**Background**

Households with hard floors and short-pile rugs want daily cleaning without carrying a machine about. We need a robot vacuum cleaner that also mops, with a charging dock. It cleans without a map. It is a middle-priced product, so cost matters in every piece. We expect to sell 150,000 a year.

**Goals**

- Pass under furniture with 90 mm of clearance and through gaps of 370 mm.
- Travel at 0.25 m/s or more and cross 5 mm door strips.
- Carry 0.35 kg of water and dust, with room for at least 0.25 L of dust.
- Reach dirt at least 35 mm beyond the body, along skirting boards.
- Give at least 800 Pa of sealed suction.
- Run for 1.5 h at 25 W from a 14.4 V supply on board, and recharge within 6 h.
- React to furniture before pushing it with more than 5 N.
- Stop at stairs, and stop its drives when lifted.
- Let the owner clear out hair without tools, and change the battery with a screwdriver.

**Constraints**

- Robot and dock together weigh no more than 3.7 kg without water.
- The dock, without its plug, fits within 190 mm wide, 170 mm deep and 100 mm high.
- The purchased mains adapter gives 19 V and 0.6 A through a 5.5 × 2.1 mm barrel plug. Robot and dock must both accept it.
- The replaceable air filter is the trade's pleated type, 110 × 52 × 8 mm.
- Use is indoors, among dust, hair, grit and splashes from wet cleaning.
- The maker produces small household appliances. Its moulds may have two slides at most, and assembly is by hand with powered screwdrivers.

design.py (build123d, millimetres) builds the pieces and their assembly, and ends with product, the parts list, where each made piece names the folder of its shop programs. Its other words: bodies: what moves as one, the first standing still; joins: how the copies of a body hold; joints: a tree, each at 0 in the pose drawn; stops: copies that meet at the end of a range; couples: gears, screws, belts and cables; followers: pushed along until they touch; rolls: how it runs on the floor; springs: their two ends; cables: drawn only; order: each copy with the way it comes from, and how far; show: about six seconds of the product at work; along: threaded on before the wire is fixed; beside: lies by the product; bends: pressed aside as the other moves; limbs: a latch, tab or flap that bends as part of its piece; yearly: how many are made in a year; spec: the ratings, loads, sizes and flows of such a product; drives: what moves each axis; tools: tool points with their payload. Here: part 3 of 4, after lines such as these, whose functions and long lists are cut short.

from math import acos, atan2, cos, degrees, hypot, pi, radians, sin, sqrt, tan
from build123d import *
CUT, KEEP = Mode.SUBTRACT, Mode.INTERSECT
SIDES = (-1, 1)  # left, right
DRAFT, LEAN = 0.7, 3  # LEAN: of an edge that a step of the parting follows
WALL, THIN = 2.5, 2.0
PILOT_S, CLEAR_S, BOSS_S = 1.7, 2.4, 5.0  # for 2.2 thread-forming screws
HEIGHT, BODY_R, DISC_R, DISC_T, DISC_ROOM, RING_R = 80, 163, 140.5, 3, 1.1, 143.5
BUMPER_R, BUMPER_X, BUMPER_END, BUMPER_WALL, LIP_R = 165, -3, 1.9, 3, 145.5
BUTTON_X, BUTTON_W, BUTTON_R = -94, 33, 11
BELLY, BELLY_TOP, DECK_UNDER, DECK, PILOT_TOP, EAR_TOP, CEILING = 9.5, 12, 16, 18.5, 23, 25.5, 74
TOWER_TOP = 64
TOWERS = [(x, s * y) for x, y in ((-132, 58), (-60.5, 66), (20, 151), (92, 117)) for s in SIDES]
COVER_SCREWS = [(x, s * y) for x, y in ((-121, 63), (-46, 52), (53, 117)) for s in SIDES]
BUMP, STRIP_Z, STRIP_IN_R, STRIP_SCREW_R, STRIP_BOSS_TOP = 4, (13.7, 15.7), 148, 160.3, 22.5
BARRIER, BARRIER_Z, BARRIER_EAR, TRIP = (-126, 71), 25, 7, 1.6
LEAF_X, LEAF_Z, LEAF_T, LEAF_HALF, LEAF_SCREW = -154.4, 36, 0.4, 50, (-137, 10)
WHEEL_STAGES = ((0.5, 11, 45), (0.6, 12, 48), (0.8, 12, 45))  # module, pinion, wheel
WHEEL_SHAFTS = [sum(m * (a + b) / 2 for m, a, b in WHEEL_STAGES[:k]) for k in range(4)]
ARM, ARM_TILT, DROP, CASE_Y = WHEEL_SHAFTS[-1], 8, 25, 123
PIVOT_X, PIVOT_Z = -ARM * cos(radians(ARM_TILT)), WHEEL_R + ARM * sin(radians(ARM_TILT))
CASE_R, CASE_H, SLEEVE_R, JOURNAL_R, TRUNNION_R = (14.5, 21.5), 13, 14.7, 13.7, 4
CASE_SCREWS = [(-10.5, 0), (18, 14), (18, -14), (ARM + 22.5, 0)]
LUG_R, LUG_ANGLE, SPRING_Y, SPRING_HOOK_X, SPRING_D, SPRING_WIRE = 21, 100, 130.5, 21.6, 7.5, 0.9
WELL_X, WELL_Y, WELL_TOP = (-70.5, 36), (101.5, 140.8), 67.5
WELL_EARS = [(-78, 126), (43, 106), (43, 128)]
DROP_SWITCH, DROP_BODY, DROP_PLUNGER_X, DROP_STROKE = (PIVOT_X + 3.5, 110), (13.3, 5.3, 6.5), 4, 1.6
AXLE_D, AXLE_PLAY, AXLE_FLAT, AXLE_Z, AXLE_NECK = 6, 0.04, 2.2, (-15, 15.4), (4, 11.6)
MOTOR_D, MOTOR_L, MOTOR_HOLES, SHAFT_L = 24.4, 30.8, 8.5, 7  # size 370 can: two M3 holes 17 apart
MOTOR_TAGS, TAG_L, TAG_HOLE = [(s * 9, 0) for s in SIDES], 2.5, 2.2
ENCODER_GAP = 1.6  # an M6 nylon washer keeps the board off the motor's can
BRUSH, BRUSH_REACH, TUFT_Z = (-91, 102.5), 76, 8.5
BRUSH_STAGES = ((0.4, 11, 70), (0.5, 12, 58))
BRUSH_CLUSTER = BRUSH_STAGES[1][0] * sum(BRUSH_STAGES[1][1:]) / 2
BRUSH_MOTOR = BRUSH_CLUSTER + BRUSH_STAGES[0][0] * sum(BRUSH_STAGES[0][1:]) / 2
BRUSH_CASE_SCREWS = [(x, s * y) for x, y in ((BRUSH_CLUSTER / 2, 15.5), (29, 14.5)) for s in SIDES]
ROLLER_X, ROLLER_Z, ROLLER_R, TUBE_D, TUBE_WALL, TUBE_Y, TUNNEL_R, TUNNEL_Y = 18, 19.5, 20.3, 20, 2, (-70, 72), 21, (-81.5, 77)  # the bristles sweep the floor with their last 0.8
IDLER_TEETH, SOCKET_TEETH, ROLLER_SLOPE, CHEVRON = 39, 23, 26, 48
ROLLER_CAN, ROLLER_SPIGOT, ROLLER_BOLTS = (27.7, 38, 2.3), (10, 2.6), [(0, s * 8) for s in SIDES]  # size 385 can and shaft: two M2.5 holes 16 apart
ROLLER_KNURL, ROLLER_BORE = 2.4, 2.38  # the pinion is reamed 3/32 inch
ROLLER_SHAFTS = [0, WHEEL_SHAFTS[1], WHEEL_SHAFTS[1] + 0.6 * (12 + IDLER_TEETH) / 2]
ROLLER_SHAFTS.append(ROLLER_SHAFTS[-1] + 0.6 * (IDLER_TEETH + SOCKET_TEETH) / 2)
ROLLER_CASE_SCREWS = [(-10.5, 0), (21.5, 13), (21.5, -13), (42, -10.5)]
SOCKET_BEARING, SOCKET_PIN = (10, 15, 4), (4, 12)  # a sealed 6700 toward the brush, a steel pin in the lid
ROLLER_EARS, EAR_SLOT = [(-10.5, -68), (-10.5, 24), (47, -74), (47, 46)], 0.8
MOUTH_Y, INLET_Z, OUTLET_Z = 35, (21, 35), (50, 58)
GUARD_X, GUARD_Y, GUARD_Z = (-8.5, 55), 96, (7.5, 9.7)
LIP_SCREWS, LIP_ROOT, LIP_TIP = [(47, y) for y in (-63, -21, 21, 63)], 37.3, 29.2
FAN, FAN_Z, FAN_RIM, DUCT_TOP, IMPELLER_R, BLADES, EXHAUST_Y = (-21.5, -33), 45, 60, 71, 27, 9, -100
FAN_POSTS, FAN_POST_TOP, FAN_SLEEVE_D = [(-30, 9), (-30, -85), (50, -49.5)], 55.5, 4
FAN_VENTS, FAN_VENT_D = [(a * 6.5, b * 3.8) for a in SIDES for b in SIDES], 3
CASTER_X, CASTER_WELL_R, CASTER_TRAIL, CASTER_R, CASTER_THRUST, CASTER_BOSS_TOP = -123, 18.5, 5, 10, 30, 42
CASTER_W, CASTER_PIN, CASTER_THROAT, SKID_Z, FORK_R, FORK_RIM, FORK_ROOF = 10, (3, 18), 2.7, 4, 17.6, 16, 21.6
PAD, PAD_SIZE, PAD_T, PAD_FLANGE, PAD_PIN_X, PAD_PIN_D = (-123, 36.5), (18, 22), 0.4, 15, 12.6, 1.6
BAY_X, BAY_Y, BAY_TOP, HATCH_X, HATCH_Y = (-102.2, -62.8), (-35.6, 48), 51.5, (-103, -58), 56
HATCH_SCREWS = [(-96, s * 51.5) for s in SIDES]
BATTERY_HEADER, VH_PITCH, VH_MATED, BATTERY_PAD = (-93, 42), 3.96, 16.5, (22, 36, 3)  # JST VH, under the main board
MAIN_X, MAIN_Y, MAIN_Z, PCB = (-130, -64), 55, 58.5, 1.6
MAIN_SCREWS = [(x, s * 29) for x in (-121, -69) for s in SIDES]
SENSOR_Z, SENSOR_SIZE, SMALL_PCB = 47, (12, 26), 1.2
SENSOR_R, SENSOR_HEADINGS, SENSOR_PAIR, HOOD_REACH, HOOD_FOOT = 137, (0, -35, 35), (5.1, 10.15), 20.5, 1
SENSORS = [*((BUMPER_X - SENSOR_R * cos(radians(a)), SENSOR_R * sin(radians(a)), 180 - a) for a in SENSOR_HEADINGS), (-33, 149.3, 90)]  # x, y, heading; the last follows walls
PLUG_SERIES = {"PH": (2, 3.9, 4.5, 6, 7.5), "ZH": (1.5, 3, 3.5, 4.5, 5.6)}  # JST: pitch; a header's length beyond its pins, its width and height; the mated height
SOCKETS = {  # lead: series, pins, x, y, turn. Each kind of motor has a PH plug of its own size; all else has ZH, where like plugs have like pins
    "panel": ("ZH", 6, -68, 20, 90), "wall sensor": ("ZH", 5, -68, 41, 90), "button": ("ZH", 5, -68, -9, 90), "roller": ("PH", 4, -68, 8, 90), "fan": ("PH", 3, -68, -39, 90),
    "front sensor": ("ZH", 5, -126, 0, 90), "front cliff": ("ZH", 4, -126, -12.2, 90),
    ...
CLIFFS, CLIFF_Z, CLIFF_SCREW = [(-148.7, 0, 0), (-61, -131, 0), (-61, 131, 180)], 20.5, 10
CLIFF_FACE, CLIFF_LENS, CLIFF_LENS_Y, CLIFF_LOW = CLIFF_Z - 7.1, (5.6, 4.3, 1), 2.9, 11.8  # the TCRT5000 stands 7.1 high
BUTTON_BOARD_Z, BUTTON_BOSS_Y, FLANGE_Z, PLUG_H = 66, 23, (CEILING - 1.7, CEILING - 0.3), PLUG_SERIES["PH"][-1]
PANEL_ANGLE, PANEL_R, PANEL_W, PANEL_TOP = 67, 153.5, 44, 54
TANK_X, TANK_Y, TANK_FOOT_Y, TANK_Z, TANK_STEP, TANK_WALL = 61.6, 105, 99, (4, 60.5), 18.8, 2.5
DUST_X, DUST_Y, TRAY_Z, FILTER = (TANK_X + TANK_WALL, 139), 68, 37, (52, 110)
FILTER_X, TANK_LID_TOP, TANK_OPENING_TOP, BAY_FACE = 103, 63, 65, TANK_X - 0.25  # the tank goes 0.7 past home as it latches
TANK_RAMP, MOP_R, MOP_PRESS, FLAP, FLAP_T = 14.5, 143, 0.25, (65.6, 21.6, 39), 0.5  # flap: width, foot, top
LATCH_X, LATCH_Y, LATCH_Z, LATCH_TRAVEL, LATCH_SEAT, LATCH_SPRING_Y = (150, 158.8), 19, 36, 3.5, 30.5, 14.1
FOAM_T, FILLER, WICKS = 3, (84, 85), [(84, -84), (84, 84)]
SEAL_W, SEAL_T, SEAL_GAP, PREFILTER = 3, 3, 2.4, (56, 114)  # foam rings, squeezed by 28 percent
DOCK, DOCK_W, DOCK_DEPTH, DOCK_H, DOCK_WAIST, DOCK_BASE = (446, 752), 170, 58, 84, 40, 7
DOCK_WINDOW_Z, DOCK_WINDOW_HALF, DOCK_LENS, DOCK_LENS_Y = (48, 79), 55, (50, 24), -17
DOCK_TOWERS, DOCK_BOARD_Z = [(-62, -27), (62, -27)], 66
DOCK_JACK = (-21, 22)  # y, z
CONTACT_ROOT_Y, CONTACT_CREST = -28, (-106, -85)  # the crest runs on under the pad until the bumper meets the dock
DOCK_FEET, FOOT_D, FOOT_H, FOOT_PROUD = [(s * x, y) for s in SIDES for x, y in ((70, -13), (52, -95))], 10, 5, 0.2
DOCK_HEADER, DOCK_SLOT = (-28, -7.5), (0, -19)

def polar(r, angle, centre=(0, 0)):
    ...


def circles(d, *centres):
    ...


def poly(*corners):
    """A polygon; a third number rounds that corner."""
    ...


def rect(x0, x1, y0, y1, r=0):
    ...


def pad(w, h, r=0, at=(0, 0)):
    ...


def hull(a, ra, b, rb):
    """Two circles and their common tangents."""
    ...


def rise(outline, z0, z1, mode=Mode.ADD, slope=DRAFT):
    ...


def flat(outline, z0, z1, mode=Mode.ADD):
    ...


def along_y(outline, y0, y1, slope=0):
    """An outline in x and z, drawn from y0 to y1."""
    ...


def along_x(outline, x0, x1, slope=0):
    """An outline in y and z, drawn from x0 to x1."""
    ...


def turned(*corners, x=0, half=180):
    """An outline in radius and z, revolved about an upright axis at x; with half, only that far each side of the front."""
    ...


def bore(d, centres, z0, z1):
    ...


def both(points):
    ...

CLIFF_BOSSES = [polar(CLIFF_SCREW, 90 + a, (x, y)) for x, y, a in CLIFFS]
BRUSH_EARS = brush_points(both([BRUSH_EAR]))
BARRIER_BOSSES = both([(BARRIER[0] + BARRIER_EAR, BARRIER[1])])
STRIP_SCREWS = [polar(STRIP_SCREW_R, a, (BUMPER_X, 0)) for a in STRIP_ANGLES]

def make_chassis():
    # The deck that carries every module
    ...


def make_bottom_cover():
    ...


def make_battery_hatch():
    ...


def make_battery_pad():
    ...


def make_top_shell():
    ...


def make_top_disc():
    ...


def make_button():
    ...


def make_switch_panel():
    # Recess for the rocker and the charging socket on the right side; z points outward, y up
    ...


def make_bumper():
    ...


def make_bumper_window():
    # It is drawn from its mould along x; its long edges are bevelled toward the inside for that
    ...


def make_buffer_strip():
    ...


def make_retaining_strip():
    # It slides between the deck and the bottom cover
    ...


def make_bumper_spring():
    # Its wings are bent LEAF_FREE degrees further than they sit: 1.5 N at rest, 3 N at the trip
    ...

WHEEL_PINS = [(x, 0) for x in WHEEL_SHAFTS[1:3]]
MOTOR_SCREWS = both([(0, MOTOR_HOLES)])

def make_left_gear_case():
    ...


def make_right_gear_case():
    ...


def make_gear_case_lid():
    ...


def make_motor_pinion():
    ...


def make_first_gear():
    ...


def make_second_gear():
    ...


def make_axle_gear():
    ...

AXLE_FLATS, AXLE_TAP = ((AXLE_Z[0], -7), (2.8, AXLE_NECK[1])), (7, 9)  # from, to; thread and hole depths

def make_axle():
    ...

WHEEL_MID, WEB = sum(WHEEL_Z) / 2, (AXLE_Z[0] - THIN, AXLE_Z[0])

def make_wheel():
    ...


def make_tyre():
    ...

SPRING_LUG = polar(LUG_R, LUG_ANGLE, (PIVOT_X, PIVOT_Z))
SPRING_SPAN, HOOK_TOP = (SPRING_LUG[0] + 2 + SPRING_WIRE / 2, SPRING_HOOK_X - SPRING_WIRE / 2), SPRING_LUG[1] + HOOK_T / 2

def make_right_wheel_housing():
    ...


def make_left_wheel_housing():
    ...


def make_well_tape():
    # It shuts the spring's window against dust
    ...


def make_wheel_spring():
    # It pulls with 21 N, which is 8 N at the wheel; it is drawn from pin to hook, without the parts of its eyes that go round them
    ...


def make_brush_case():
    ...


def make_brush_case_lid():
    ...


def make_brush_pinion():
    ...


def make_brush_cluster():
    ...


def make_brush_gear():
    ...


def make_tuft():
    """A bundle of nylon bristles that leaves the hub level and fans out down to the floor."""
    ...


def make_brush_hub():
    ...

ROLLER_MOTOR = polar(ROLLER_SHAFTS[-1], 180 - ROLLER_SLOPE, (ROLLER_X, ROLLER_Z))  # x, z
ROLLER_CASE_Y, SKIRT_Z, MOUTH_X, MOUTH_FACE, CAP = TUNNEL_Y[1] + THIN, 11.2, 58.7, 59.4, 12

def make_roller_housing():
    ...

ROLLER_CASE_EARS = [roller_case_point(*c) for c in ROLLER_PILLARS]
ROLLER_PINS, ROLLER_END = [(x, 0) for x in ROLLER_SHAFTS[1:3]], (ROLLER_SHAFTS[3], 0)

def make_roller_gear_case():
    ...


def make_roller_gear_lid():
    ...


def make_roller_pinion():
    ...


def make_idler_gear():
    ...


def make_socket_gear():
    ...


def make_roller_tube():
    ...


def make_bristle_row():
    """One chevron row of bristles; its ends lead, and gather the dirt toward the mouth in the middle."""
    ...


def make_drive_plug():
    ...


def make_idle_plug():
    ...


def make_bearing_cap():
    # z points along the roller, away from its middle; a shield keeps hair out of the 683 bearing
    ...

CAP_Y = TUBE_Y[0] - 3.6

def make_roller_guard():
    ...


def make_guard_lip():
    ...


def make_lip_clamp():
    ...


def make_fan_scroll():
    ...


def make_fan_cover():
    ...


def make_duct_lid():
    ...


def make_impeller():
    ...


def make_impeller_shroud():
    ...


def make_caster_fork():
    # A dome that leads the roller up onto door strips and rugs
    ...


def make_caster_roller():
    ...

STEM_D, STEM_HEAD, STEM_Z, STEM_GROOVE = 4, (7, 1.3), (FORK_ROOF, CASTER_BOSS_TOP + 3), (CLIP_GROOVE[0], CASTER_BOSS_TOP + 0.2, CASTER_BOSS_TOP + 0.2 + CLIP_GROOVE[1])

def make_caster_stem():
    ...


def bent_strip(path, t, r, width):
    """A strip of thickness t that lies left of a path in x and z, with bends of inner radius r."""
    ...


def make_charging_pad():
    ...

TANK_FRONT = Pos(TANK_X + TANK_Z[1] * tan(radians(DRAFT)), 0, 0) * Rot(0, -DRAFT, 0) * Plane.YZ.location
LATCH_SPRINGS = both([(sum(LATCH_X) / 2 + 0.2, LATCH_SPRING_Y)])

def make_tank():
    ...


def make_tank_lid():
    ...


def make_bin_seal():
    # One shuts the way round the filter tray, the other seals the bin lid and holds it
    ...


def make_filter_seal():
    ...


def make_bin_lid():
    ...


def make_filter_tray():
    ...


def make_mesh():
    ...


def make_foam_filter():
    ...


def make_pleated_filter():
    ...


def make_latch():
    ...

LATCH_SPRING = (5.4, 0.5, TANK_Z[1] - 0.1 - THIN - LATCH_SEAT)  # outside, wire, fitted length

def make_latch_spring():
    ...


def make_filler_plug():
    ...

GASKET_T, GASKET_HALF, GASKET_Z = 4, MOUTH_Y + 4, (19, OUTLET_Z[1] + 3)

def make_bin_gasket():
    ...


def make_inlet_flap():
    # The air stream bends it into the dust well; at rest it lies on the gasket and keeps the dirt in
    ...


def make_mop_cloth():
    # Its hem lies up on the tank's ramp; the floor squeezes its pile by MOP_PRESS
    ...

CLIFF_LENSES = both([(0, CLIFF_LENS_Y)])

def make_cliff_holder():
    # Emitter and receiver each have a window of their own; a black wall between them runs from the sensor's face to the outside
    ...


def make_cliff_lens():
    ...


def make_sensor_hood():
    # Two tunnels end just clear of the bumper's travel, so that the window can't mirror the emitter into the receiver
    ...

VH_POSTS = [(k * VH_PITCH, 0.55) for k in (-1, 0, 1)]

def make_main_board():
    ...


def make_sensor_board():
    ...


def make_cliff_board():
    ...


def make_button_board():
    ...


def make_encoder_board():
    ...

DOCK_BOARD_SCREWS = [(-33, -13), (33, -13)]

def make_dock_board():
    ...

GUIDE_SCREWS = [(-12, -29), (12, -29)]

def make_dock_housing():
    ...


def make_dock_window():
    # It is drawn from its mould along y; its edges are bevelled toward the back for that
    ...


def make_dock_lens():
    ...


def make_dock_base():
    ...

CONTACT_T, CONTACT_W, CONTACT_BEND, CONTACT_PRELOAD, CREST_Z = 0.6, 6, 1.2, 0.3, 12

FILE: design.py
TAIL_Z = DOCK_BASE - THIN - CONTACT_T
CONTACT_PATH = [(CONTACT_CREST[0] - 8, TAIL_Z + CONTACT_PRELOAD), (CONTACT_CREST[0] - 4.2, TAIL_Z + CONTACT_PRELOAD), (CONTACT_CREST[0], CREST_Z), (CONTACT_CREST[1], CREST_Z),
                (CONTACT_CREST[1] + 7, TAIL_Z), (CONTACT_ROOT_Y + 11, TAIL_Z)]


def make_dock_contact():
    # x runs toward the dock's back
    with BuildPart() as p:
        add(bent_strip(CONTACT_PATH, CONTACT_T, CONTACT_BEND, CONTACT_W))
        bore(CLEAR_S, [(CONTACT_ROOT_Y, 0)], 0, 9)
    return p.part


HOLDER_END, HOLDER_T = CONTACT_CREST[1] + 39, 1.6


def make_contact_holder():
    # It backs the contact's tail, so that only the 39 mm up to the crest bend
    top, plan = TAIL_Z, rect(-4, 4, HOLDER_END, CONTACT_ROOT_Y + 4.5, 1.5)
    with BuildPart() as p:
        rise(plan, 0, top)
        rise(rect(-2.7, 2.7, HOLDER_END + 1.3, CONTACT_ROOT_Y + 3.2, 0.5), 0, top - HOLDER_T, CUT)
        bore(CLEAR_S, [(0, CONTACT_ROOT_Y)], 0, top)
    return p.part


def make_beam_guide():
    # A baffled channel narrows the middle beam; its wings keep each side beam to its own side
    z = DOCK_BOARD_Z + 8
    with BuildPart() as p:
        flat(rect(-16, 16, -34.5, -23.5, 2), z - 1.5, z)
        rise(Sketch([rect(s * 3.4, s * 5, -34.3, -23.7) + [rect(s * 1.6, s * x, y, y + 1.3) for x, y in ((7.5, -34.3), (4, -29.6), (4, -25))] for s in SIDES]), z - 1.5, z - 8)
        bore(CLEAR_S, GUIDE_SCREWS, z - 2, z)
    return p.part


# Bought parts
def screw(d, length, head, high):
    with BuildPart() as p:
        add(turned((0, -length), (0.3 * d, -length), (d / 2, 0.5 * d - length), (d / 2, 0), (head / 2, 0), (head / 2, 0.55 * high), (0.33 * head, high), (0, high)))
        flat(pad(0.5 * head, 0.12 * head) + pad(0.12 * head, 0.5 * head), 0.45 * high, high, CUT)
    return p.part


def ring(inner, outer, z0, z1):
    with BuildPart() as p:
        flat(circles(outer) - circles(inner) if inner else circles(outer), z0, z1)
    return p.part


def dowel(d, length):
    with BuildPart() as p:
        Cylinder(d / 2, length, align=(Align.CENTER, Align.CENTER, Align.MIN))
        chamfer(p.edges().filter_by(GeomType.CIRCLE), d / 10)
    return p.part


def bush(inner, outer, length, flange):
    with BuildPart() as p:
        add(turned((inner / 2, -length), (outer / 2, -length), (outer / 2, 0), (flange / 2, 0), (flange / 2, 0.6), (inner / 2, 0.6)))
    return p.part


def motor_can(d, length, shaft, spigot=(6.4, 1.6), thread=3, holes=MOTOR_SCREWS, tail=0, vents=()):
    """The front face is z = 0, with a spigot and two tapped holes; tail: the height of a bearing boss at the back."""
    with BuildPart() as p:
        add(turned((0, -length), (d / 2, -length, 0.8), (d / 2, 0, 0.8), (spigot[0] / 2, 0), (spigot[0] / 2, spigot[1]), (0, spigot[1])))
        flat(Sketch([pad(0.5, 2, at=tag) for tag in MOTOR_TAGS]), -length - tail - TAG_L, -length)
        if tail:
            flat(circles(6.2), -length - tail + 0.1, -length)
        if vents:
            bore(FAN_VENT_D, vents, -length, 0)
        bore(shaft + 0.06, [(0, 0)], -length - tail, spigot[1])
        flat(circles(d - 9), 4 - length, -5, CUT)
        bore(thread, holes, -3.5, 0)
    return p.part


def motor_rotor(d, length, shaft, front, tail=0, key=0, knurl=2.015):
    with BuildPart() as p:
        flat(circles(shaft), -length - tail, front)
        flat(circles(d - 9.6), 4.1 - length, -5.1)
        if key:
            flat(rect(key, shaft, -shaft, shaft), 2.4, front, CUT)
        else:
            flat(circles(knurl), 2.7, front)
    return p.part


def block(outline, z0, z1):
    with BuildPart() as p:
        flat(outline, z0, z1)
    return p.part


def make_bearing_outer_ring():
    with BuildPart() as p:
        add(turned((2.85, 0), (3.5, 0), (3.5, 3), (2.85, 3), (2.85, 2.7), (2.2, 2.7), (2.2, 0.3), (2.85, 0.3)))
    return p.part


def make_socket_bearing_outer_ring():
    # With both rubber seals
    shaft, outer, wide = SOCKET_BEARING
    with BuildPart() as p:
        flat(circles(outer) - circles(outer - 1.4), 0, wide)
        flat(circles(outer - 1) - circles(shaft + 1.4), 0.3, wide - 0.3)
    return p.part


def make_battery():
    # Four 18650 cells in a shrink sleeve
    with BuildPart() as p:
        add(along_y(pad(38, 37.3, 9.2), -35.2, 35.2))
        fillet(p.faces().filter_by(Plane.XZ).edges(), 1.5)
    return p.part


def make_light_barrier():
    with BuildPart() as p:
        flat(pad(6, 14) + hull((0, 0), 2.9, (BARRIER_EAR, 0), 2.9), 0, 2)
        flat(Sketch([pad(6, 4.5, at=(0, s * 4.75)) for s in SIDES]), 2, 10)
        bore(CLEAR_S, [(BARRIER_EAR, 0)], 0, 2)
    return p.part


def make_drop_switch():
    with BuildPart() as p:
        flat(pad(*DROP_BODY[:2]), 0, DROP_BODY[2])
        flat(Sketch([pad(0.9, 0.5, at=(x, 0)) for x in (-5, 0, 5)]), -3, 0)
        flat(pad(1.5, 3.1, at=(DROP_PLUNGER_X, 0)), 2, DROP_BODY[2], CUT)
    return p.part


def make_tact_switch():
    with BuildPart() as p:
        flat(pad(6, 6), 0, 3.4)
        bore(3.6, [(0, 0)], 1, 3.4)
    return p.part


def make_rocker():
    with BuildPart() as p:
        flat(pad(19, 12.7), -11, 0)
        flat(pad(21, 15), 0, 2)
        flat(Sketch([pad(0.8, 4.8, at=(s * 3.5, 0)) for s in SIDES]), -17.1, -11)
        add(along_y(poly((-7.8, 2), (7.8, 2), (8.3, 5.1), (-8.3, 3)), -5, 5))
        add([along_y(poly((s * 9.5, -8), (s * 10.1, -THIN), (s * 9.5, -THIN)), -2, 2) for s in SIDES])  # its spring clips
    return p.part


def make_jack():
    with BuildPart() as p:
        add(turned((0, -13), (3.25, -13), (3.25, -8), (4, -8), (4, 0), (5, 0), (5, 2), (2.8, 2), (2.8, -7), (0, -7)))
    return p.part


def make_jack_nut():
    with BuildPart() as p:
        with BuildSketch():
            RegularPolygon(6.5, 6, major_radius=False)
            Circle(4, mode=CUT)
        extrude(amount=4)
    return p.part


def make_plug():
    with BuildPart() as p:
        add(turned((0, -6.5), (2.8, -6.5), (2.8, 2), (4.8, 2), (4.8, 15), (3, 18), (2.2, 24), (0, 24)))
    return p.part


def socket(pins, series):
    """A JST header; the slot in its wall keys the plug."""
    pitch, ends, wide, high, _ = PLUG_SERIES[series]
    span = pitch * (pins - 1)
    with BuildPart() as p:
        flat(pad(span + ends, wide), 0, high)
        flat(pad(span + ends - 1, wide - 1) + rect(-span / 2, span / 2, 0, 3), 1.7, high, CUT)
    return p.part


def plug(pins, series):
    pitch, ends, wide, high, mated = PLUG_SERIES[series]
    span = pitch * (pins - 1)
    with BuildPart() as p:
        flat(pad(span + ends - 0.98, wide - 1) + rect(0.1 - span / 2, span / 2 - 0.1, 0, wide / 2 - 0.05), 1.7, high)
        flat(pad(span + ends - 0.1, wide - 0.1), high, mated)
    return p.part


def make_battery_socket():
    # B3P-VH: three square posts and the wall that the plug's latch hooks on
    with BuildPart() as p:
        flat(pad(11.8, 8.5), 0, 3.2)
        flat(rect(-4.9, 4.9, 2.7, 4.2), 3.2, 9.4)
        flat(Sketch([pad(1.14, 1.14, at=c) for c in VH_POSTS]), 3.2, 10.9)
    return p.part


def make_battery_plug():
    # VHR-3N, with its latch
    with BuildPart() as p:
        flat(rect(-5.9, 5.9, -4.2, 2.6), 3.2, VH_MATED)
        add(along_x(poly((2.6, 10.5), (4.3, 10.5), (4.3, 6), (5.6, 6), (5.6, VH_MATED), (4.6, VH_MATED), (4.6, 12), (2.6, 12)), -2.5, 2.5))
        flat(Sketch([pad(1.12, 1.12, at=c) for c in VH_POSTS]), 3.2, 11.5, CUT)
    return p.part


def make_clip():
    with BuildPart() as p:
        flat(circles(7) - circles(3.2) - rect(0, 4, -1.35, 1.35), 0, 0.6)
    return p.part


# Places
UP, DOWN, FRONT, REAR = [0, 0, 1], [0, 0, -1], [-1, 0, 0], [1, 0, 0]
FLIP = Rot(180, 0, 0)


def frame(origin, z_dir, x_dir=None):
    return Plane(origin, x_dir=x_dir, z_dir=z_dir).location


def sloping(angle):
    return (cos(radians(angle)), 0, -sin(radians(angle)))


def above(points, z, base=Pos()):
    return [base * Pos(x, y, z) for x, y, *_ in points]


def below(points, z, base=Pos()):
    return [place * FLIP for place in above(points, z, base)]


ARMS = [frame((PIVOT_X, s * CASE_Y, PIVOT_Z), (0, s, 0), sloping(ARM_TILT)) for s in SIDES]
AXLES = [arm * Pos(ARM, 0, 0) for arm in ARMS]
BRUSH_DRIVES = [frame((BRUSH[0], s * BRUSH[1], DECK), UP, (0, -s, 0)) for s in SIDES]
BRUSH_MOTORS = [drive * Pos(BRUSH_MOTOR, 0, CASE_H + THIN) * FLIP for drive in BRUSH_DRIVES]
BRUSH_TURNS = (-2 * 360 / BRUSH_STAGES[1][2], 0)
BRUSHES = [Pos(BRUSH[0], s * BRUSH[1], 0) * Rot(0, 0, a + turn) for s, a, turn in zip(SIDES, (0, 90), BRUSH_TURNS)]
ROLLER_DRIVE = frame((ROLLER_MOTOR[0], ROLLER_CASE_Y, ROLLER_MOTOR[1]), (0, 1, 0), sloping(ROLLER_SLOPE))
ROLLER = frame((ROLLER_X, 0, ROLLER_Z), (0, 1, 0), sloping(ROLLER_SLOPE))
IDLE_END = ROLLER * Pos(0, 0, TUBE_Y[0]) * FLIP
CASTER = Pos(CASTER_X, 0, 0)
CASTER_AXLE = frame((CASTER_X + CASTER_TRAIL, 0, CASTER_R), (0, 1, 0))
PANEL_WAY = (*polar(1, PANEL_ANGLE), 0)
PANEL = frame((*polar(PANEL_R, PANEL_ANGLE), (DECK + PANEL_TOP) / 2), PANEL_WAY, (*polar(1, PANEL_ANGLE + 90), 0))
ROCKER = PANEL * Pos(9, 0, THIN) * Rot(0, 0, 90)
SENSOR_PLACES = [Pos(x, y, SENSOR_Z) * Rot(0, 0, a) for x, y, a in SENSORS]
CLIFF_PLACES = [Pos(x, y, CLIFF_Z + SMALL_PCB) * Rot(0, 0, a) * Rot(0, 180, 0) for x, y, a in CLIFFS]
ENCODERS = [arm * Pos(0, 0, -MOTOR_L - ENCODER_GAP) * FLIP for arm in ARMS]
SOCKET_PLACES = {kind: [Pos(x, y, MAIN_Z + PCB) * Rot(0, 0, turn) for series, n, x, y, turn in SOCKETS.values() if (series, n) == kind] for kind in sorted({row[:2] for row in SOCKETS.values()})}
SOCKET_NAMES, PLUG_NAMES = ({(series, n): f"{name if series == 'PH' else 'Small ' + name.lower()} {n}" for series, n in SOCKET_PLACES} for name in ("Socket", "Plug"))
TACT = Pos(BUTTON_X, 0, BUTTON_BOARD_Z + SMALL_PCB)
AT_DOCK = Pos(*DOCK, FOOT_PROUD)
UNDER_DOCK_BOARD = AT_DOCK * Pos(*DOCK_HEADER, DOCK_BOARD_Z) * FLIP
SOCKET_GEAR = ROLLER_DRIVE * Pos(*ROLLER_END, 0)
DOCK_SIDE = AT_DOCK * Pos(DOCK_W / 2 - (DOCK_JACK[1] - DOCK_BASE) * tan(radians(DRAFT)), *DOCK_JACK) * Rot(0, 90 - DRAFT, 0)
FILTERS_Z = TRAY_Z + THIN
IN_BAY = Pos(*BATTERY_HEADER, MAIN_Z) * FLIP

# Screws and pins, by what they hold
BODY_SCREWS = {
    "shell": below(TOWERS, TOWER_TOP - WALL),
    "cover": below(COVER_SCREWS, DECK_UNDER - THIN),
    "wells": above(both(WELL_EARS), EAR_TOP),
    "brush drives": above(BRUSH_EARS, EAR_TOP),
    "roller": above(ROLLER_EARS, EAR_TOP),
    "dock": below(DOCK_TOWERS, DOCK_H - 12 - WALL, AT_DOCK),
}

SMALL_SCREWS = {
    **{f"arm {k}": above(CASE_SCREWS, CASE_H + THIN, arm) for k, arm in enumerate(ARMS, 1)},
    **{f"brush case {k}": above(BRUSH_CASE_SCREWS, CASE_H + THIN, drive) for k, drive in enumerate(BRUSH_DRIVES, 1)},
    **{f"brush {k}": [brush * Pos(0, 0, TUFT_Z - 1.3) * FLIP] for k, brush in enumerate(BRUSHES, 1)},
    "roller lid": above(ROLLER_CASE_SCREWS, CASE_H + THIN, ROLLER_DRIVE),
    "roller drive": above(ROLLER_CASE_EARS, THIN, ROLLER_DRIVE),
    "lip": below(LIP_SCREWS, GUARD_Z[0]),
    "strip": below(STRIP_SCREWS, STRIP_Z[0]),
    "leaf": above(both([LEAF_SCREW]), LEAF_Z + LEAF_T),
    "barriers": above(BARRIER_BOSSES, BARRIER_Z + 2),
    "cliffs": above(CLIFF_BOSSES, CLIFF_Z + SMALL_PCB),
    "sensors": above(SENSORS[:3], SENSOR_Z + SMALL_PCB + HOOD_FOOT) + above(SENSORS[3:], SENSOR_Z + SMALL_PCB),
    "main board": above(MAIN_SCREWS, MAIN_Z + PCB),
    "button board": below(both([(BUTTON_X, BUTTON_BOSS_Y)]), BUTTON_BOARD_Z),
    "hatch": below(HATCH_SCREWS, DECK_UNDER - 1.5),
    "dock board": below(DOCK_BOARD_SCREWS, DOCK_BOARD_Z, AT_DOCK),
    "beam guide": below(GUIDE_SCREWS, DOCK_BOARD_Z + 6.5, AT_DOCK),
    "contacts": below([(s * PAD[1], CONTACT_ROOT_Y) for s in SIDES], TAIL_Z - HOLDER_T, AT_DOCK),
}
MOTOR_BOLTS = {
    **{f"arm {k}": above(MOTOR_SCREWS, THIN, arm) for k, arm in enumerate(ARMS, 1)},
    **{f"brush {k}": above(MOTOR_SCREWS, THIN, motor) for k, motor in enumerate(BRUSH_MOTORS, 1)},
}
FINE_BOLTS = {"roller": above(ROLLER_BOLTS, THIN, ROLLER_DRIVE), "fan": above(MOTOR_SCREWS, THIN, Pos(*FAN, FAN_Z))}
GEAR_PINS = {
    **{f"arm {k}": above(WHEEL_PINS, 0, arm) for k, arm in enumerate(ARMS, 1)},
    **{f"brush {k}": above([(BRUSH_CLUSTER, 0)], 0, drive) for k, drive in enumerate(BRUSH_DRIVES, 1)},
    "roller": above(ROLLER_PINS, 0, ROLLER_DRIVE),
}


def copies(piece, places):
    """Copies of one shape at a list of places, or at all places of a table."""
    places = sum(places.values(), []) if isinstance(places, dict) else places
    return [place * piece for place in places]


if __name__ == "__main__":
    assembly = Compound(children=[
        make_chassis(),  # Chassis-1
        make_bottom_cover(),  # Bottom cover-1
        make_top_shell(),  # Top shell-1
        Pos(0, 0, HEIGHT - DISC_T) * make_top_disc(),  # Top disc-1
        Pos(BUTTON_X, 0, 0) * make_button(),  # Button-1
        Pos(BUTTON_X, 0, BUTTON_BOARD_Z) * make_button_board(),  # Button board-1
        TACT * make_tact_switch(),  # Tact switch-1
        TACT * ring(0, 3.5, 1.4, 4.3),  # Tact plunger-1
        make_bumper(),  # Bumper-1
        Pos(BUMPER_X, 0, 0) * make_bumper_window(),  # Bumper window-1
        Pos(BUMPER_X, 0, 0) * make_buffer_strip(),  # Buffer strip-1
        make_retaining_strip(),  # Retaining strip-1
        make_bumper_spring(),  # Bumper spring-1
        *copies(make_light_barrier(), above(both([BARRIER]), BARRIER_Z)),  # Light barrier
        ARMS[0] * make_left_gear_case(),  # Left gear case-1
        ARMS[1] * make_right_gear_case(),  # Right gear case-1
        *copies(make_gear_case_lid(), ARMS),  # Gear case lid
        *copies(motor_can(MOTOR_D, MOTOR_L, 2, tail=ENCODER_GAP), ARMS),  # Wheel motor
        *copies(motor_rotor(MOTOR_D, MOTOR_L, 2, SHAFT_L, ENCODER_GAP + 6.2), ARMS),  # Wheel motor rotor
        *copies(ring(6.4, 12, 0, ENCODER_GAP), [place * FLIP for place in ENCODERS]),  # Encoder spacer
        *copies(make_encoder_board(), ENCODERS),  # Encoder board
        *copies(ring(1.97, 12, 3.1, 6.1), ENCODERS),  # Encoder magnet
        *copies(make_motor_pinion(), [arm * Pos(0, 0, 2.7) for arm in ARMS]),  # Motor pinion
        *copies(make_first_gear(), [drive * Pos(WHEEL_SHAFTS[1], 0, 0) for drive in (*ARMS, ROLLER_DRIVE)]),  # First gear
        *copies(make_second_gear(), [arm * Pos(WHEEL_SHAFTS[2], 0, 0) for arm in ARMS]),  # Second gear
        *copies(make_axle_gear(), AXLES),  # Axle gear
        *copies(make_axle(), AXLES),  # Axle
        *copies(make_clip(), [axle * Pos(0, 0, AXLE_NECK[1] + 0.02) for axle in AXLES]),  # Axle clip
        *copies(bush(6.02, 10, 8.5, 12), [axle * Pos(0, 0, THIN) for axle in AXLES]),  # Axle bush
        *copies(bush(4.02, 7, 2.6, 9), [axle * Pos(0, 0, CASE_H) * FLIP for axle in AXLES]),  # Lid bush
        *copies(make_wheel(), AXLES),  # Wheel
        *copies(make_tyre(), AXLES),  # Tyre
        *copies(screw(3, 8, 5.6, 2.4), [axle * Pos(0, 0, WEB[0]) * FLIP for axle in AXLES]),  # Wheel screw
        make_left_wheel_housing(),  # Left wheel housing-1
        make_right_wheel_housing(),  # Right wheel housing-1
        *copies(make_wheel_spring(), [frame((SPRING_SPAN[0], s * SPRING_Y, SPRING_LUG[1]), REAR) for s in SIDES]),  # Wheel spring
        *copies(make_well_tape(), above(both([(-17, SPRING_Y + 1.7)]), WELL_TOP + THIN)),  # Well tape
        *copies(make_drop_switch(), above(both([DROP_SWITCH]), DECK)),  # Drop switch
        *copies(block(pad(1.4, 3, at=(DROP_PLUNGER_X, 0)), 2.5 + DROP_STROKE, 7.05 + DROP_STROKE), above(both([DROP_SWITCH]), DECK)),  # Drop plunger
        *copies(make_brush_case(), BRUSH_DRIVES),  # Brush case
        *copies(make_brush_case_lid(), BRUSH_DRIVES),  # Brush case lid
        *copies(motor_can(MOTOR_D, MOTOR_L, 2), BRUSH_MOTORS),  # Brush motor
        *copies(motor_rotor(MOTOR_D, MOTOR_L, 2, SHAFT_L), BRUSH_MOTORS),  # Brush motor rotor
        *copies(make_brush_pinion(), [motor * Pos(0, 0, 2.7) * Rot(0, 0, 180) for motor in BRUSH_MOTORS]),  # Brush pinion
        *copies(make_brush_cluster(), [drive * Pos(BRUSH_CLUSTER, 0, 0) * Rot(0, 0, 180) for drive in BRUSH_DRIVES]),  # Brush cluster
        *copies(make_brush_gear(), [drive * Rot(0, 0, 180 + turn) for drive, turn in zip(BRUSH_DRIVES, BRUSH_TURNS)]),  # Brush gear
        *copies(make_brush_hub(), BRUSHES),  # Brush hub
        *copies(make_tuft(), [brush * Rot(0, 0, a) for brush in BRUSHES for a in (0, 120, 240)]),  # Tuft
        make_roller_housing(),  # Roller housing-1
        ROLLER_DRIVE * make_roller_gear_case(),  # Roller gear case-1
        ROLLER_DRIVE * make_roller_gear_lid(),  # Roller gear lid-1
        ROLLER_DRIVE * motor_can(*ROLLER_CAN, ROLLER_SPIGOT, 2.5, ROLLER_BOLTS),  # Roller motor-1
        ROLLER_DRIVE * motor_rotor(*ROLLER_CAN, SHAFT_L, knurl=ROLLER_KNURL),  # Roller motor rotor-1
        ROLLER_DRIVE * Pos(0, 0, 2.7) * make_roller_pinion(),  # Roller pinion-1
        ROLLER_DRIVE * Pos(ROLLER_SHAFTS[2], 0, 0) * make_idler_gear(),  # Idler gear-1
        SOCKET_GEAR * make_socket_gear(),  # Socket gear-1
        SOCKET_GEAR * Pos(0, 0, THIN) * ring(SOCKET_BEARING[0], SOCKET_BEARING[0] + 1.3, 0, SOCKET_BEARING[2]),  # Socket bearing inner ring-1
        SOCKET_GEAR * Pos(0, 0, THIN) * make_socket_bearing_outer_ring(),  # Socket bearing outer ring-1
        SOCKET_GEAR * Pos(0, 0, 5.3) * dowel(*SOCKET_PIN),  # Socket pin-1
        ROLLER * make_roller_tube(),  # Roller tube-1
        *copies(make_bristle_row(), [ROLLER * Rot(0, 0, a - ROLLER_SLOPE + CHEVRON / 2) for a in range(45, 360, 90)]),  # Bristle row
        ROLLER * Pos(0, 0, TUBE_Y[1]) * make_drive_plug(),  # Drive plug-1
        IDLE_END * make_idle_plug(),  # Idle plug-1
        IDLE_END * Pos(0, 0, -1.5) * dowel(3, 10),  # Roller pin-1
        IDLE_END * Pos(0, 0, 4.6) * ring(3, 4.3, 0, 3),  # Bearing inner ring-1
        IDLE_END * Pos(0, 0, 4.6) * make_bearing_outer_ring(),  # Bearing outer ring-1
        frame((ROLLER_X, CAP_Y, ROLLER_Z), (0, -1, 0), REAR) * make_bearing_cap(),  # Bearing cap-1
        make_roller_guard(),  # Roller guard-1
        make_guard_lip(),  # Guard lip-1
        make_lip_clamp(),  # Lip clamp-1
        make_fan_scroll(),  # Fan scroll-1
        make_fan_cover(),  # Fan cover-1
        make_duct_lid(),  # Duct lid-1
        Pos(*FAN, FAN_Z) * motor_can(27.7, 22, 3, (8.2, 1.6), 2.5, vents=FAN_VENTS),  # Fan motor-1
        Pos(*FAN, FAN_Z) * motor_rotor(27.7, 22, 3, 8, key=1),  # Fan motor rotor-1
        Pos(*FAN, 0) * make_impeller(),  # Impeller-1
        Pos(*FAN, 0) * make_impeller_shroud(),  # Impeller shroud-1
        *copies(ring(FAN_SLEEVE_D, 8, 0, 2.5), above(FAN_POSTS, FAN_POST_TOP)),  # Fan mount
        *copies(ring(3, FAN_SLEEVE_D, FAN_POST_TOP, FAN_RIM + THIN), above(FAN_POSTS, 0)),  # Fan sleeve
        *copies(screw(2.9, 13, 5.5, 2.4), above(FAN_POSTS, FAN_RIM + THIN)),  # Fan screw
        CASTER * make_caster_fork(),  # Caster fork-1
        CASTER * make_caster_stem(),  # Caster stem-1
        CASTER * Pos(0, 0, STEM_GROOVE[1]) * make_clip(),  # Caster clip-1
        CASTER_AXLE * make_caster_roller(),  # Caster roller-1
        CASTER_AXLE * Pos(0, 0, -CASTER_PIN[1] / 2) * dowel(*CASTER_PIN),  # Caster axle-1
        *copies(make_charging_pad(), above(both([PAD]), 0)),  # Charging pad
        Pos(sum(BAY_X) / 2, 0, BAY_TOP - 18.65) * make_battery(),  # Battery-1
        IN_BAY * make_battery_socket(),  # Battery socket-1
        IN_BAY * make_battery_plug(),  # Battery plug-1
        make_battery_hatch(),  # Battery hatch-1
        Pos(sum(BAY_X) / 2, 0, BELLY_TOP) * make_battery_pad(),  # Battery pad-1
        Pos(0, 0, MAIN_Z) * make_main_board(),  # Main board-1
        *copies(socket(2, "PH"), SOCKET_PLACES["PH", 2]),  # Socket 2
        *copies(plug(2, "PH"), SOCKET_PLACES["PH", 2]),  # Plug 2
        *copies(socket(3, "PH"), SOCKET_PLACES["PH", 3]),  # Socket 3
        *copies(plug(3, "PH"), SOCKET_PLACES["PH", 3]),  # Plug 3
        *copies(socket(4, "PH"), SOCKET_PLACES["PH", 4]),  # Socket 4
        *copies(plug(4, "PH"), SOCKET_PLACES["PH", 4]),  # Plug 4
        *copies(socket(5, "PH"), SOCKET_PLACES["PH", 5]),  # Socket 5
        *copies(plug(5, "PH"), SOCKET_PLACES["PH", 5]),  # Plug 5
        *copies(socket(2, "ZH"), SOCKET_PLACES["ZH", 2]),  # Small socket 2
        *copies(plug(2, "ZH"), SOCKET_PLACES["ZH", 2]),  # Small plug 2
        *copies(socket(3, "ZH"), SOCKET_PLACES["ZH", 3]),  # Small socket 3
        *copies(plug(3, "ZH"), SOCKET_PLACES["ZH", 3]),  # Small plug 3
        *copies(socket(4, "ZH"), SOCKET_PLACES["ZH", 4]),  # Small socket 4
        *copies(plug(4, "ZH"), SOCKET_PLACES["ZH", 4]),  # Small plug 4
        *copies(socket(5, "ZH"), SOCKET_PLACES["ZH", 5]),  # Small socket 5
        *copies(plug(5, "ZH"), SOCKET_PLACES["ZH", 5]),  # Small plug 5
        *copies(socket(6, "ZH"), SOCKET_PLACES["ZH", 6]),  # Small socket 6
        *copies(plug(6, "ZH"), SOCKET_PLACES["ZH", 6]),  # Small plug 6
        *copies(make_sensor_board(), SENSOR_PLACES),  # Sensor board
        *copies(make_sensor_hood(), [place * Pos(0, 0, SMALL_PCB) for place in SENSOR_PLACES[:3]]),  # Sensor hood
        *copies(make_cliff_board(), CLIFF_PLACES),  # Cliff board
        *copies(make_cliff_holder(), above(CLIFFS, 0)),  # Cliff holder
        *copies(make_cliff_lens(), [place for holder in above(CLIFFS, 0) for place in above(CLIFF_LENSES, CLIFF_LOW, holder)]),  # Cliff lens
        PANEL * make_switch_panel(),  # Switch panel-1
        ROCKER * make_rocker(),  # Power switch-1
        *copies(make_jack(), [PANEL * Pos(-10, 0, THIN), DOCK_SIDE]),  # Charging socket
        *copies(make_jack_nut(), [PANEL * Pos(-10, 0, -4), DOCK_SIDE * Pos(0, 0, -WALL - 4)]),  # Socket nut
        make_tank(),  # Tank-1
        make_tank_lid(),  # Tank lid-1
        make_bin_lid(),  # Bin lid-1
        make_filter_tray(),  # Filter tray-1
        Pos(FILTER_X, 0, FILTERS_Z) * make_mesh(),  # Mesh-1
        Pos(FILTER_X, 0, FILTERS_Z + 0.5) * make_foam_filter(),  # Foam filter-1
        Pos(FILTER_X, 0, FILTERS_Z + 0.5 + FOAM_T) * make_pleated_filter(),  # Pleated filter-1
        Pos(FILTER_X, 0, FILTERS_Z + FOAM_T + 2) * make_filter_seal(),  # Filter seal-1
        *copies(make_bin_seal(), [Pos(0, 0, FILTERS_Z), Pos(0, 0, TANK_LID_TOP - SEAL_T)]),  # Bin seal
        make_latch(),  # Latch-1
        *copies(make_latch_spring(), above(LATCH_SPRINGS, LATCH_SEAT)),  # Latch spring
        Pos(*FILLER, TANK_LID_TOP) * make_filler_plug(),  # Filler plug-1
        *copies(ring(0, 4, 0, 8), above(WICKS, TANK_Z[0])),  # Wick
        TANK_FRONT * Pos(0, 0, -GASKET_T) * make_bin_gasket(),  # Bin gasket-1
        TANK_FRONT * make_inlet_flap(),  # Inlet flap-1
        make_mop_cloth(),  # Mop cloth-1
        AT_DOCK * make_dock_base(),  # Dock base-1
        AT_DOCK * make_dock_housing(),  # Dock housing-1
        AT_DOCK * make_dock_window(),  # Dock window-1
        AT_DOCK * Pos(0, DOCK_LENS_Y, DOCK_H - 1.2) * make_dock_lens(),  # Dock lens-1
        AT_DOCK * Pos(0, 0, DOCK_BOARD_Z) * make_dock_board(),  # Dock board-1
        UNDER_DOCK_BOARD * socket(2, "PH"),  # Dock socket-1
        UNDER_DOCK_BOARD * plug(2, "PH"),  # Dock plug-1
        *copies(ring(0, FOOT_D, 0, FOOT_H), above(DOCK_FEET, -FOOT_PROUD, AT_DOCK)),  # Dock foot
        AT_DOCK * make_beam_guide(),  # Beam guide-1
        *copies(make_dock_contact(), [AT_DOCK * Pos(s * PAD[1], 0, 0) * Rot(0, 0, 90) for s in SIDES]),  # Dock contact
        *copies(make_contact_holder(), [AT_DOCK * Pos(s * PAD[1], 0, 0) for s in SIDES]),  # Contact holder
        DOCK_SIDE * make_plug(),  # Adapter plug-1
        *copies(screw(2.9, 9.5, 5.5, 2.4), BODY_SCREWS),  # Body screw
        *copies(screw(2.2, 6.5, 4.2, 1.8), SMALL_SCREWS),  # Small screw
        *copies(screw(3, 5, 5.6, 2.4), MOTOR_BOLTS),  # Motor screw
        *copies(screw(2.5, 5, 5, 2.1), FINE_BOLTS),  # Small motor screw
        *copies(dowel(2, 14), GEAR_PINS),  # Gear pin
    ])


def names(piece, table):
    """The copies' names for each row of a table of places."""
    count = iter(range(1, 999))
    return {row: [f"{piece}-{next(count)}" for _ in places] for row, places in table.items()}


def each(piece, *numbers):
    return [f"{piece}-{k}" for k in numbers]


def xyz(place, x=0, y=0, z=0):
    return [round(v, 3) for v in (place * Pos(x, y, z)).position]


def put(what, way=None, travel=90, **more):
    step = {"put": [what] if isinstance(what, str) else what, **more}
    return {**step, "from": list(way), "travel": travel} if way else step


def group(name, *steps):
    return {"group": name, "steps": list(steps)}


def hinge(name, on, at, axis, **more):
    return {"name": name, "type": "hinge", "on": on, "moves": name, "at": at, "axis": axis, **more}


def slide(name, on, at, axis, travel, **more):
    return {"name": name, "type": "slide", "on": on, "moves": name, "at": at, "axis": axis, "range": [0, travel], **more}


def mesh(follows, drive, ratio, follower, driver):
    return {"follows": follows, "drive": drive, "ratio": ratio, "between": [follower, driver]}


BIG, SMALL, BOLT, PIN = names("Body screw", BODY_SCREWS), names("Small screw", SMALL_SCREWS), names("Motor screw", MOTOR_BOLTS), names("Gear pin", GEAR_PINS)
FINE = names("Small motor screw", FINE_BOLTS)
HEADERS, PLUGS = ([f"{name[kind]}-{k + 1}" for kind, places in SOCKET_PLACES.items() for k in range(len(places))] for name in (SOCKET_NAMES, PLUG_NAMES))
HANDS = ((1, "left", -1), (2, "right", 1))
BLACK, GLOSS, WHITE, GREY, SMOKE = "#1c1a1a plastic", "#211b1a plastic", "white plastic", "#6f7378 plastic", "#4d5560 plastic"
MADE = {  # piece: material, finish
    "Chassis": ("PC-ABS", BLACK), "Bottom cover": ("PC-ABS", BLACK), "Top shell": ("ABS", GLOSS), "Button": ("PC", "#eeeeee plastic"),
    "Bumper": ("ABS", GLOSS), "Bumper window": ("PC", "#140c0a plastic"), "Buffer strip": ("rubber NBR", "#242222 rubber"), "Retaining strip": ("ABS", BLACK),
    "Bumper spring": ("stainless spring steel 301", "stainless steel"),
    "Left gear case": ("PA6-GF30", BLACK), "Right gear case": ("PA6-GF30", BLACK), "Gear case lid": ("PA6-GF30", BLACK),
    "Motor pinion": ("brass C360", "brass"), "First gear": ("acetal (POM)", WHITE), "Second gear": ("PA6", "#e4dcc4 plastic"), "Axle gear": ("acetal (POM)", WHITE),
    "Axle": ("stainless steel 303", "stainless steel"), "Wheel": ("ABS", BLACK), "Tyre": ("TPE", "#6f7378 rubber"),
    "Left wheel housing": ("PC-ABS", BLACK), "Right wheel housing": ("PC-ABS", BLACK), "Wheel spring": ("spring steel", "zinc steel"), "Well tape": ("PET", BLACK),
    "Brush case": ("PA6", BLACK), "Brush case lid": ("PA6", BLACK), "Brush pinion": ("brass C360", "brass"), "Brush cluster": ("PA6", "#e4dcc4 plastic"),
    "Brush gear": ("acetal (POM)", WHITE), "Brush hub": ("PA6", GREY),
    "Roller pinion": ("brass C360", "brass"), "Roller housing": ("ABS", BLACK), "Roller gear case": ("PA6", BLACK), "Roller gear lid": ("PA6", BLACK), "Idler gear": ("PA6", "#e4dcc4 plastic"),
    "Socket gear": ("acetal (POM)", WHITE), "Roller tube": ("ABS", GREY), "Drive plug": ("ABS", GREY), "Idle plug": ("ABS", GREY), "Bearing cap": ("acetal (POM)", GREY),
    "Roller guard": ("ABS", SMOKE), "Guard lip": ("rubber NBR", "black rubber"), "Lip clamp": ("ABS", BLACK),
    "Fan scroll": ("PA6-GF30", GREY), "Fan cover": ("ABS", GREY), "Duct lid": ("ABS", GREY), "Impeller": ("PC-ABS", WHITE), "Impeller shroud": ("PC-ABS", WHITE),
    "Caster fork": ("acetal (POM)", BLACK), "Caster stem": ("cold-heading steel C10C", "zinc steel"), "Caster roller": ("PA6", BLACK),
    "Charging pad": ("brass C260", "nickel"), "Battery hatch": ("ABS", BLACK), "Battery pad": ("foam", "black foam"),
    "Cliff holder": ("ABS", BLACK), "Cliff lens": ("PC", "clear"), "Sensor hood": ("ABS", BLACK), "Switch panel": ("ABS", BLACK),
    "Tank": ("PC", SMOKE), "Tank lid": ("PC", SMOKE), "Bin lid": ("PC", SMOKE), "Filter tray": ("ABS", "#3f8fd0 plastic"), "Foam filter": ("foam", "black foam"),
    "Latch": ("acetal (POM)", BLACK), "Latch spring": ("stainless steel 304", "stainless steel"), "Filler plug": ("silicone", "#3f8fd0 rubber"), "Bin gasket": ("foam", "black foam"),
    "Bin seal": ("foam", "black foam"), "Filter seal": ("foam", "black foam"), "Inlet flap": ("rubber NBR", "black rubber"),
    "Dock base": ("ABS", GLOSS), "Dock housing": ("ABS", GLOSS), "Dock window": ("PC", "#140c0a plastic"), "Dock lens": ("PC", "#0a0808 plastic"), "Beam guide": ("ABS", BLACK),
    "Dock contact": ("phosphor bronze", "nickel"), "Contact holder": ("ABS", BLACK),
    **{board: ("FR4", "green") for board in ("Main board", "Button board", "Sensor board", "Cliff board", "Encoder board", "Dock board")},
}


def bought(name, material, finish, grams):
    return {"bought": name, "material": material, "finish": finish, "grams": grams}


def motor(piece, name, can, rotor, d=3, pitch=0.5, holes=MOTOR_SCREWS):
    threads = [{"male": False, "d": d, "pitch": pitch, "from": [x, y, 0], "to": [x, y, -3.5]} for x, y in holes]
    return {piece: {**bought(name, "steel", "zinc steel", can), "threads": threads}, f"{piece} rotor": bought(name, "steel", "steel", rotor)}


PIECES = {name: {"folder": name.lower().replace(" ", "_"), "material": material, "finish": finish} for name, (material, finish) in MADE.items()}
PIECES["Bumper spring"]["flexible"] = PIECES["Dock contact"]["flexible"] = True
PIECES["Axle"]["threads"] = [{"male": False, "d": 3, "pitch": 0.5, "from": [0, 0, AXLE_Z[0]], "to": [0, 0, AXLE_Z[0] + AXLE_TAP[0]]}]
PIECES.update({
    "Top disc": bought(f"toughened glass disc {2 * DISC_R:.0f} x {DISC_T}, printed grey from behind", "glass", "#8b8b8f paint", 457),
    **motor("Wheel motor", "RK-370 DC motor 12 V 5200 rpm 2 W, knurled shaft, rear shaft", 34, 18),
    **motor("Brush motor", "RK-370 DC motor 12 V 5000 rpm 1.5 W, knurled shaft", 33, 17),
    **motor("Roller motor", "RS-385 DC motor 14.4 V 9800 rpm 6 W, knurled shaft", 52, 28, 2.5, 0.45, ROLLER_BOLTS),
    **motor("Fan motor", "brushless fan motor 2822 with driver 14.4 V 15000 rpm 12 W, open end faces, shaft with a flat", 42, 20, 2.5, 0.45),
    "Encoder magnet": bought("plastic-bonded ferrite encoder magnet ring 12 x 2 x 3, 8 poles", "ferrite", "dark grey", 1.5),
    "Axle bush": bought("sintered bronze flanged bush 6 x 10 x 9", "sintered bronze", "bronze", 3),
    "Lid bush": bought("sintered bronze flanged bush 4 x 7 x 3", "sintered bronze", "bronze", 0.7),
    "Bearing inner ring": {"bought": "BEARING 683"}, "Bearing outer ring": {"bought": "BEARING 683"},
    **{f"Socket bearing {ring} ring": bought("sealed ball bearing 6700-2RS 10 x 15 x 4", "steel", "steel", grams) for ring, grams in (("inner", 0.7), ("outer", 1.2))},
    "Encoder spacer": {"bought": "NYLON M6"}, "Dock foot": bought(f"self-adhesive rubber foot {FOOT_D} x {FOOT_H}", "rubber", "black rubber", 0.5),
    "Tuft": {**bought("nylon bristle tuft 4 x 68", "PA6", "black plastic", 0.6), "flexible": True},
    "Bristle row": {**bought("nylon bristle strip 10 x 140, chevron", "PA6", "black plastic", 4), "flexible": True},
    "Battery": bought("Li-ion pack 4S1P 18650 14.4 V 3000 mAh with protection board and thermistor", "cells", "#8fd06a plastic", 195),
    "Tact switch": bought("tact switch 6 x 6 x 4.3", "PA6", "black plastic", 0.2), "Tact plunger": bought("tact switch 6 x 6 x 4.3", "PA6", "black plastic", 0.05),
    **{f"Drop {part}": bought("sealed microswitch 13.3 x 5.3 x 6.5, 2.1 mm stroke, 12 V 0.1 A", "PA6", "black plastic", grams) for part, grams in (("switch", 0.7), ("plunger", 0.05))},
    "Light barrier": bought("slotted optical sensor, 5 mm gap, 3.3 V, with lead", "PC", "black plastic", 1.5),
    "Power switch": {"bought": "SWITCH rocker", "finish": "black plastic"}, "Charging socket": {"bought": "JACK 5.5x2.1"}, "Socket nut": {"bought": "ISO4035 M8x1"},
    "Adapter plug": bought("5.5 x 2.1 barrel plug of the 19 V 0.6 A adapter", "PVC", "black plastic", 6),
    "Mesh": bought("polyester filter mesh 112 x 54", "fabric", "light grey fabric", 1),
    "Pleated filter": bought("pleated air filter 110 x 52 x 8", "card", "white", 11),
    "Wick": bought("felt wick 4 x 8", "felt", "white felt", 0.1),
    "Mop cloth": bought("microfibre mop pad, hemmed, with hook-and-loop back", "fabric", "#8fc4e8 fabric", 18),
    **{name: bought(f"JST PH header B{n}B-PH-K, 2 A", "PA6", WHITE, 0.07 * n) for (series, n), name in SOCKET_NAMES.items() if series == "PH"},
    **{name: bought(f"JST ZH header B{n}B-ZR, 1 A", "PA6", WHITE, 0.04 * n) for (series, n), name in SOCKET_NAMES.items() if series == "ZH"},
    **{name: bought(f"JST {series} keyed plug {series}R-{n} with crimp contacts", "PA6", "#e4dcc4 plastic", {"PH": 0.06, "ZH": 0.03}[series] * n) for (series, n), name in PLUG_NAMES.items()},
    "Battery socket": bought("JST VH header B3P-VH, 10 A", "PA6", WHITE, 0.9), "Battery plug": bought("JST VH latching plug VHR-3N with crimp contacts, 10 A", "PA6", "#e4dcc4 plastic", 1.2),
    "Fan mount": bought("rubber washer 4 x 8 x 2.5", "rubber", "black rubber", 0.1), "Fan sleeve": bought("brass spacer 3 x 4 x 6.5", "brass", "brass", 0.3),
    "Body screw": {"bought": "TAPPING 2.9x9.5"}, "Fan screw": {"bought": "TAPPING 2.9x13"}, "Small screw": {"bought": "TAPPING 2.2x6.5"},
    # The machine screws are bought with a locking patch; flats and squares, not screws, carry the torque of wheels and brushes
    "Motor screw": {"bought": "ISO7045 M3x5"}, "Small motor screw": {"bought": "ISO7045 M2.5x5"}, "Wheel screw": {"bought": "ISO7045 M3x8"},
    "Roller pin": bought("grooved pin ISO 8741 3 x 10", "steel", "steel", 0.55), "Caster axle": {"bought": "ISO2338 3x18"}, "Socket pin": {"bought": "ISO2338 4x12"},
    "Gear pin": {"bought": "ISO2338 2x14"}, "Caster clip": {"bought": "DIN6799 3.2"}, "Axle clip": {"bought": "DIN6799 3.2"},
})
PIECES["Dock socket"], PIECES["Dock plug"] = PIECES["Socket 2"], PIECES["Plug 2"]

ACROSS = [0, 1, 0]
BODIES = {
    "frame": ["Chassis-1"],
    "bumper": ["Bumper-1", "Bumper window-1", "Buffer strip-1", "Retaining strip-1", *SMALL["strip"]],
    "button": ["Button-1", "Tact plunger-1"],
    "roller": ["Roller tube-1", *each("Bristle row", 1, 2, 3, 4), "Drive plug-1", "Idle plug-1", "Roller pin-1", "Bearing inner ring-1", "Socket gear-1", "Socket bearing inner ring-1"],
    "roller idler": ["Idler gear-1"], "roller first gear": ["First gear-3"], "roller rotor": ["Roller motor rotor-1", "Roller pinion-1"],
    "fan": ["Fan motor rotor-1", "Impeller-1", "Impeller shroud-1"],
    "caster": ["Caster fork-1", "Caster stem-1", "Caster clip-1", "Caster axle-1"], "caster roller": ["Caster roller-1"],
    "tank": ["Tank-1", "Tank lid-1", "Bin lid-1", "Filter tray-1", "Mesh-1", "Foam filter-1", "Pleated filter-1", *each("Latch spring", 1, 2), "Filler plug-1", *each("Wick", 1, 2),
             "Bin gasket-1", "Inlet flap-1", *each("Bin seal", 1, 2), "Filter seal-1", "Mop cloth-1"],
    "latch": ["Latch-1"],
}

JOINS = [
    ["Top disc-1", "Top shell-1", "glue"],  # an elastic bond of MS polymer, 0.5 thick, in the seat's channel only
    ["Tact switch-1", "Button board-1", "solder"], ["Bumper window-1", "Bumper-1", "glue"], ["Buffer strip-1", "Bumper-1", "glue"],
    ["Roller pinion-1", "Roller motor rotor-1", "press"], *([pin, "Roller gear case-1", "press"] for pin in PIN["roller"]),
    *([row, "Roller tube-1", "glue"] for row in each("Bristle row", 1, 2, 3, 4)),
    ["Drive plug-1", "Roller tube-1", "weld"], ["Idle plug-1", "Roller tube-1", "weld"],
    ["Roller pin-1", "Idle plug-1", "press"], ["Bearing inner ring-1", "Roller pin-1", "press"], ["Bearing outer ring-1", "Bearing cap-1", "press"], ["Roller guard-1", "Chassis-1", "snap"],
    ["Socket bearing inner ring-1", "Socket gear-1", "press"], ["Socket bearing outer ring-1", "Roller gear case-1", "press"], ["Socket pin-1", "Roller gear lid-1", "press"],
    ["Duct lid-1", "Fan cover-1", "weld"], ["Impeller-1", "Fan motor rotor-1", "press"], ["Impeller shroud-1", "Impeller-1", "weld"],
    ["Caster stem-1", "Caster fork-1", "press"], ["Caster axle-1", "Caster fork-1", "snap"], ["Battery pad-1", "Battery hatch-1", "glue"],
    *([holder, "Chassis-1", "press"] for holder in each("Cliff holder", 1, 2, 3)),  # a light push; the cliff boards keep them in
    *([f"Cliff lens-{k}", f"Cliff holder-{(k + 1) // 2}", "glue"] for k in range(1, 7)),
    *([plate, "Chassis-1", "press"] for plate in each("Charging pad", 1, 2)),  # the bottom cover then clamps their flanges
    ["Power switch-1", "Switch panel-1", "snap"], ["Battery socket-1", "Main board-1", "solder"],
    ["Tank lid-1", "Tank-1", "weld"], ["Filler plug-1", "Tank lid-1", "press"], *([wick, "Tank-1", "press"] for wick in each("Wick", 1, 2)),
    ["Bin gasket-1", "Tank-1", "glue"], ["Inlet flap-1", "Tank-1", "glue"], ["Bin seal-1", "Filter tray-1", "glue"], ["Bin seal-2", "Bin lid-1", "glue"], ["Filter seal-1", "Pleated filter-1", "glue"],
    ["Bin seal-1", "Tank-1", "press"], ["Bin seal-2", "Tank lid-1", "press"], ["Filter seal-1", "Filter tray-1", "press"],
    ["Mop cloth-1", "Tank-1", "glue"],  # the cloth peels off a hook tape that is glued on
    ["Dock window-1", "Dock housing-1", "glue"], ["Dock lens-1", "Dock housing-1", "glue"], ["Dock socket-1", "Dock board-1", "solder"],
    *([foot, "Dock base-1", "glue"] for foot in each("Dock foot", 1, 2, 3, 4)),
    *([header, "Main board-1", "solder"] for header in HEADERS),
    # Plugs are held by their contacts and locking ramps, and pull out by hand
    *([lead, header, "press"] for lead, header in zip(PLUGS, HEADERS)), ["Battery plug-1", "Battery socket-1", "press"], ["Dock plug-1", "Dock socket-1", "press"],
    ["Adapter plug-1", "Charging socket-2", "press"],
]
JOINTS = [
    slide("bumper", "frame", [-160, 0, 40], REAR, BUMP),  # struck on one side it sways and yaws, and trips only that side's barrier
    slide("button", "frame", [BUTTON_X, 0, HEIGHT], DOWN, 0.4),
    hinge("roller", "frame", xyz(ROLLER), ACROSS),
    *(hinge(name, "frame", xyz(ROLLER_DRIVE, x), ACROSS) for name, x in zip(("roller rotor", "roller first gear", "roller idler"), ROLLER_SHAFTS)),
    hinge("fan", "frame", [*FAN, FAN_Z], UP),
    hinge("caster", "frame", [CASTER_X, 0, 30], UP), hinge("caster roller", "caster", xyz(CASTER_AXLE), ACROSS),
    slide("tank", "frame", [110, 0, 30], REAR, 110, comes_out=True, after={"latch": LATCH_TRAVEL}, holds_by=["Latch-1", "Top shell-1"]),
    slide("latch", "tank", [sum(LATCH_X) / 2, 0, 45], DOWN, LATCH_TRAVEL),
]
COUPLES = [
    mesh("roller idler", "roller", -SOCKET_TEETH / IDLER_TEETH, "Idler gear-1", "Socket gear-1"),
    mesh("roller first gear", "roller idler", -IDLER_TEETH / WHEEL_STAGES[1][1], "First gear-3", "Idler gear-1"),
    mesh("roller rotor", "roller first gear", -WHEEL_STAGES[0][2] / WHEEL_STAGES[0][1], "Roller pinion-1", "First gear-3"),
]
DRIVES = [
    {"joint": "roller", "by": ["Roller motor-1", "Roller motor rotor-1"], "rated": 0.03, "peak": 0.2, "speed": 7500},
    {"joint": "fan", "by": ["Fan motor-1", "Fan motor rotor-1"], "rated": 0.005, "peak": 0.015, "speed": 90000},
]
STOPS = [{"joint": "bumper", "at": at, "between": ["Retaining strip-1", "Chassis-1"]} for at in (0, BUMP)]
STOPS += [{"joint": "latch", "at": 0, "between": ["Latch-1", "Tank lid-1"]}, {"joint": "latch", "at": LATCH_TRAVEL, "between": ["Latch-1", "Tank-1"]}]
SPRINGS = [{"copy": f"Latch spring-{k}", "from": ["tank", [*c, LATCH_SEAT]], "to": ["latch", [*c, LATCH_SEAT + LATCH_SPRING[2]]]} for k, c in enumerate(LATCH_SPRINGS, 1)]
FLAP_OPEN = 70
LIMBS = [{"name": "inlet flap", "of": "Inlet flap-1", "box": [[-MOUTH_Y, INLET_Z[0], -1], [MOUTH_Y, INLET_Z[1] - 1, 2]], "at": xyz(TANK_FRONT, 0, INLET_Z[1] - 1, FLAP_T / 2), "axis": [0, -1, 0], "range": [0, FLAP_OPEN]}]
FOLLOWERS, BENDS, MODULES = [], [["Bumper spring-1", "Bumper-1"]], []
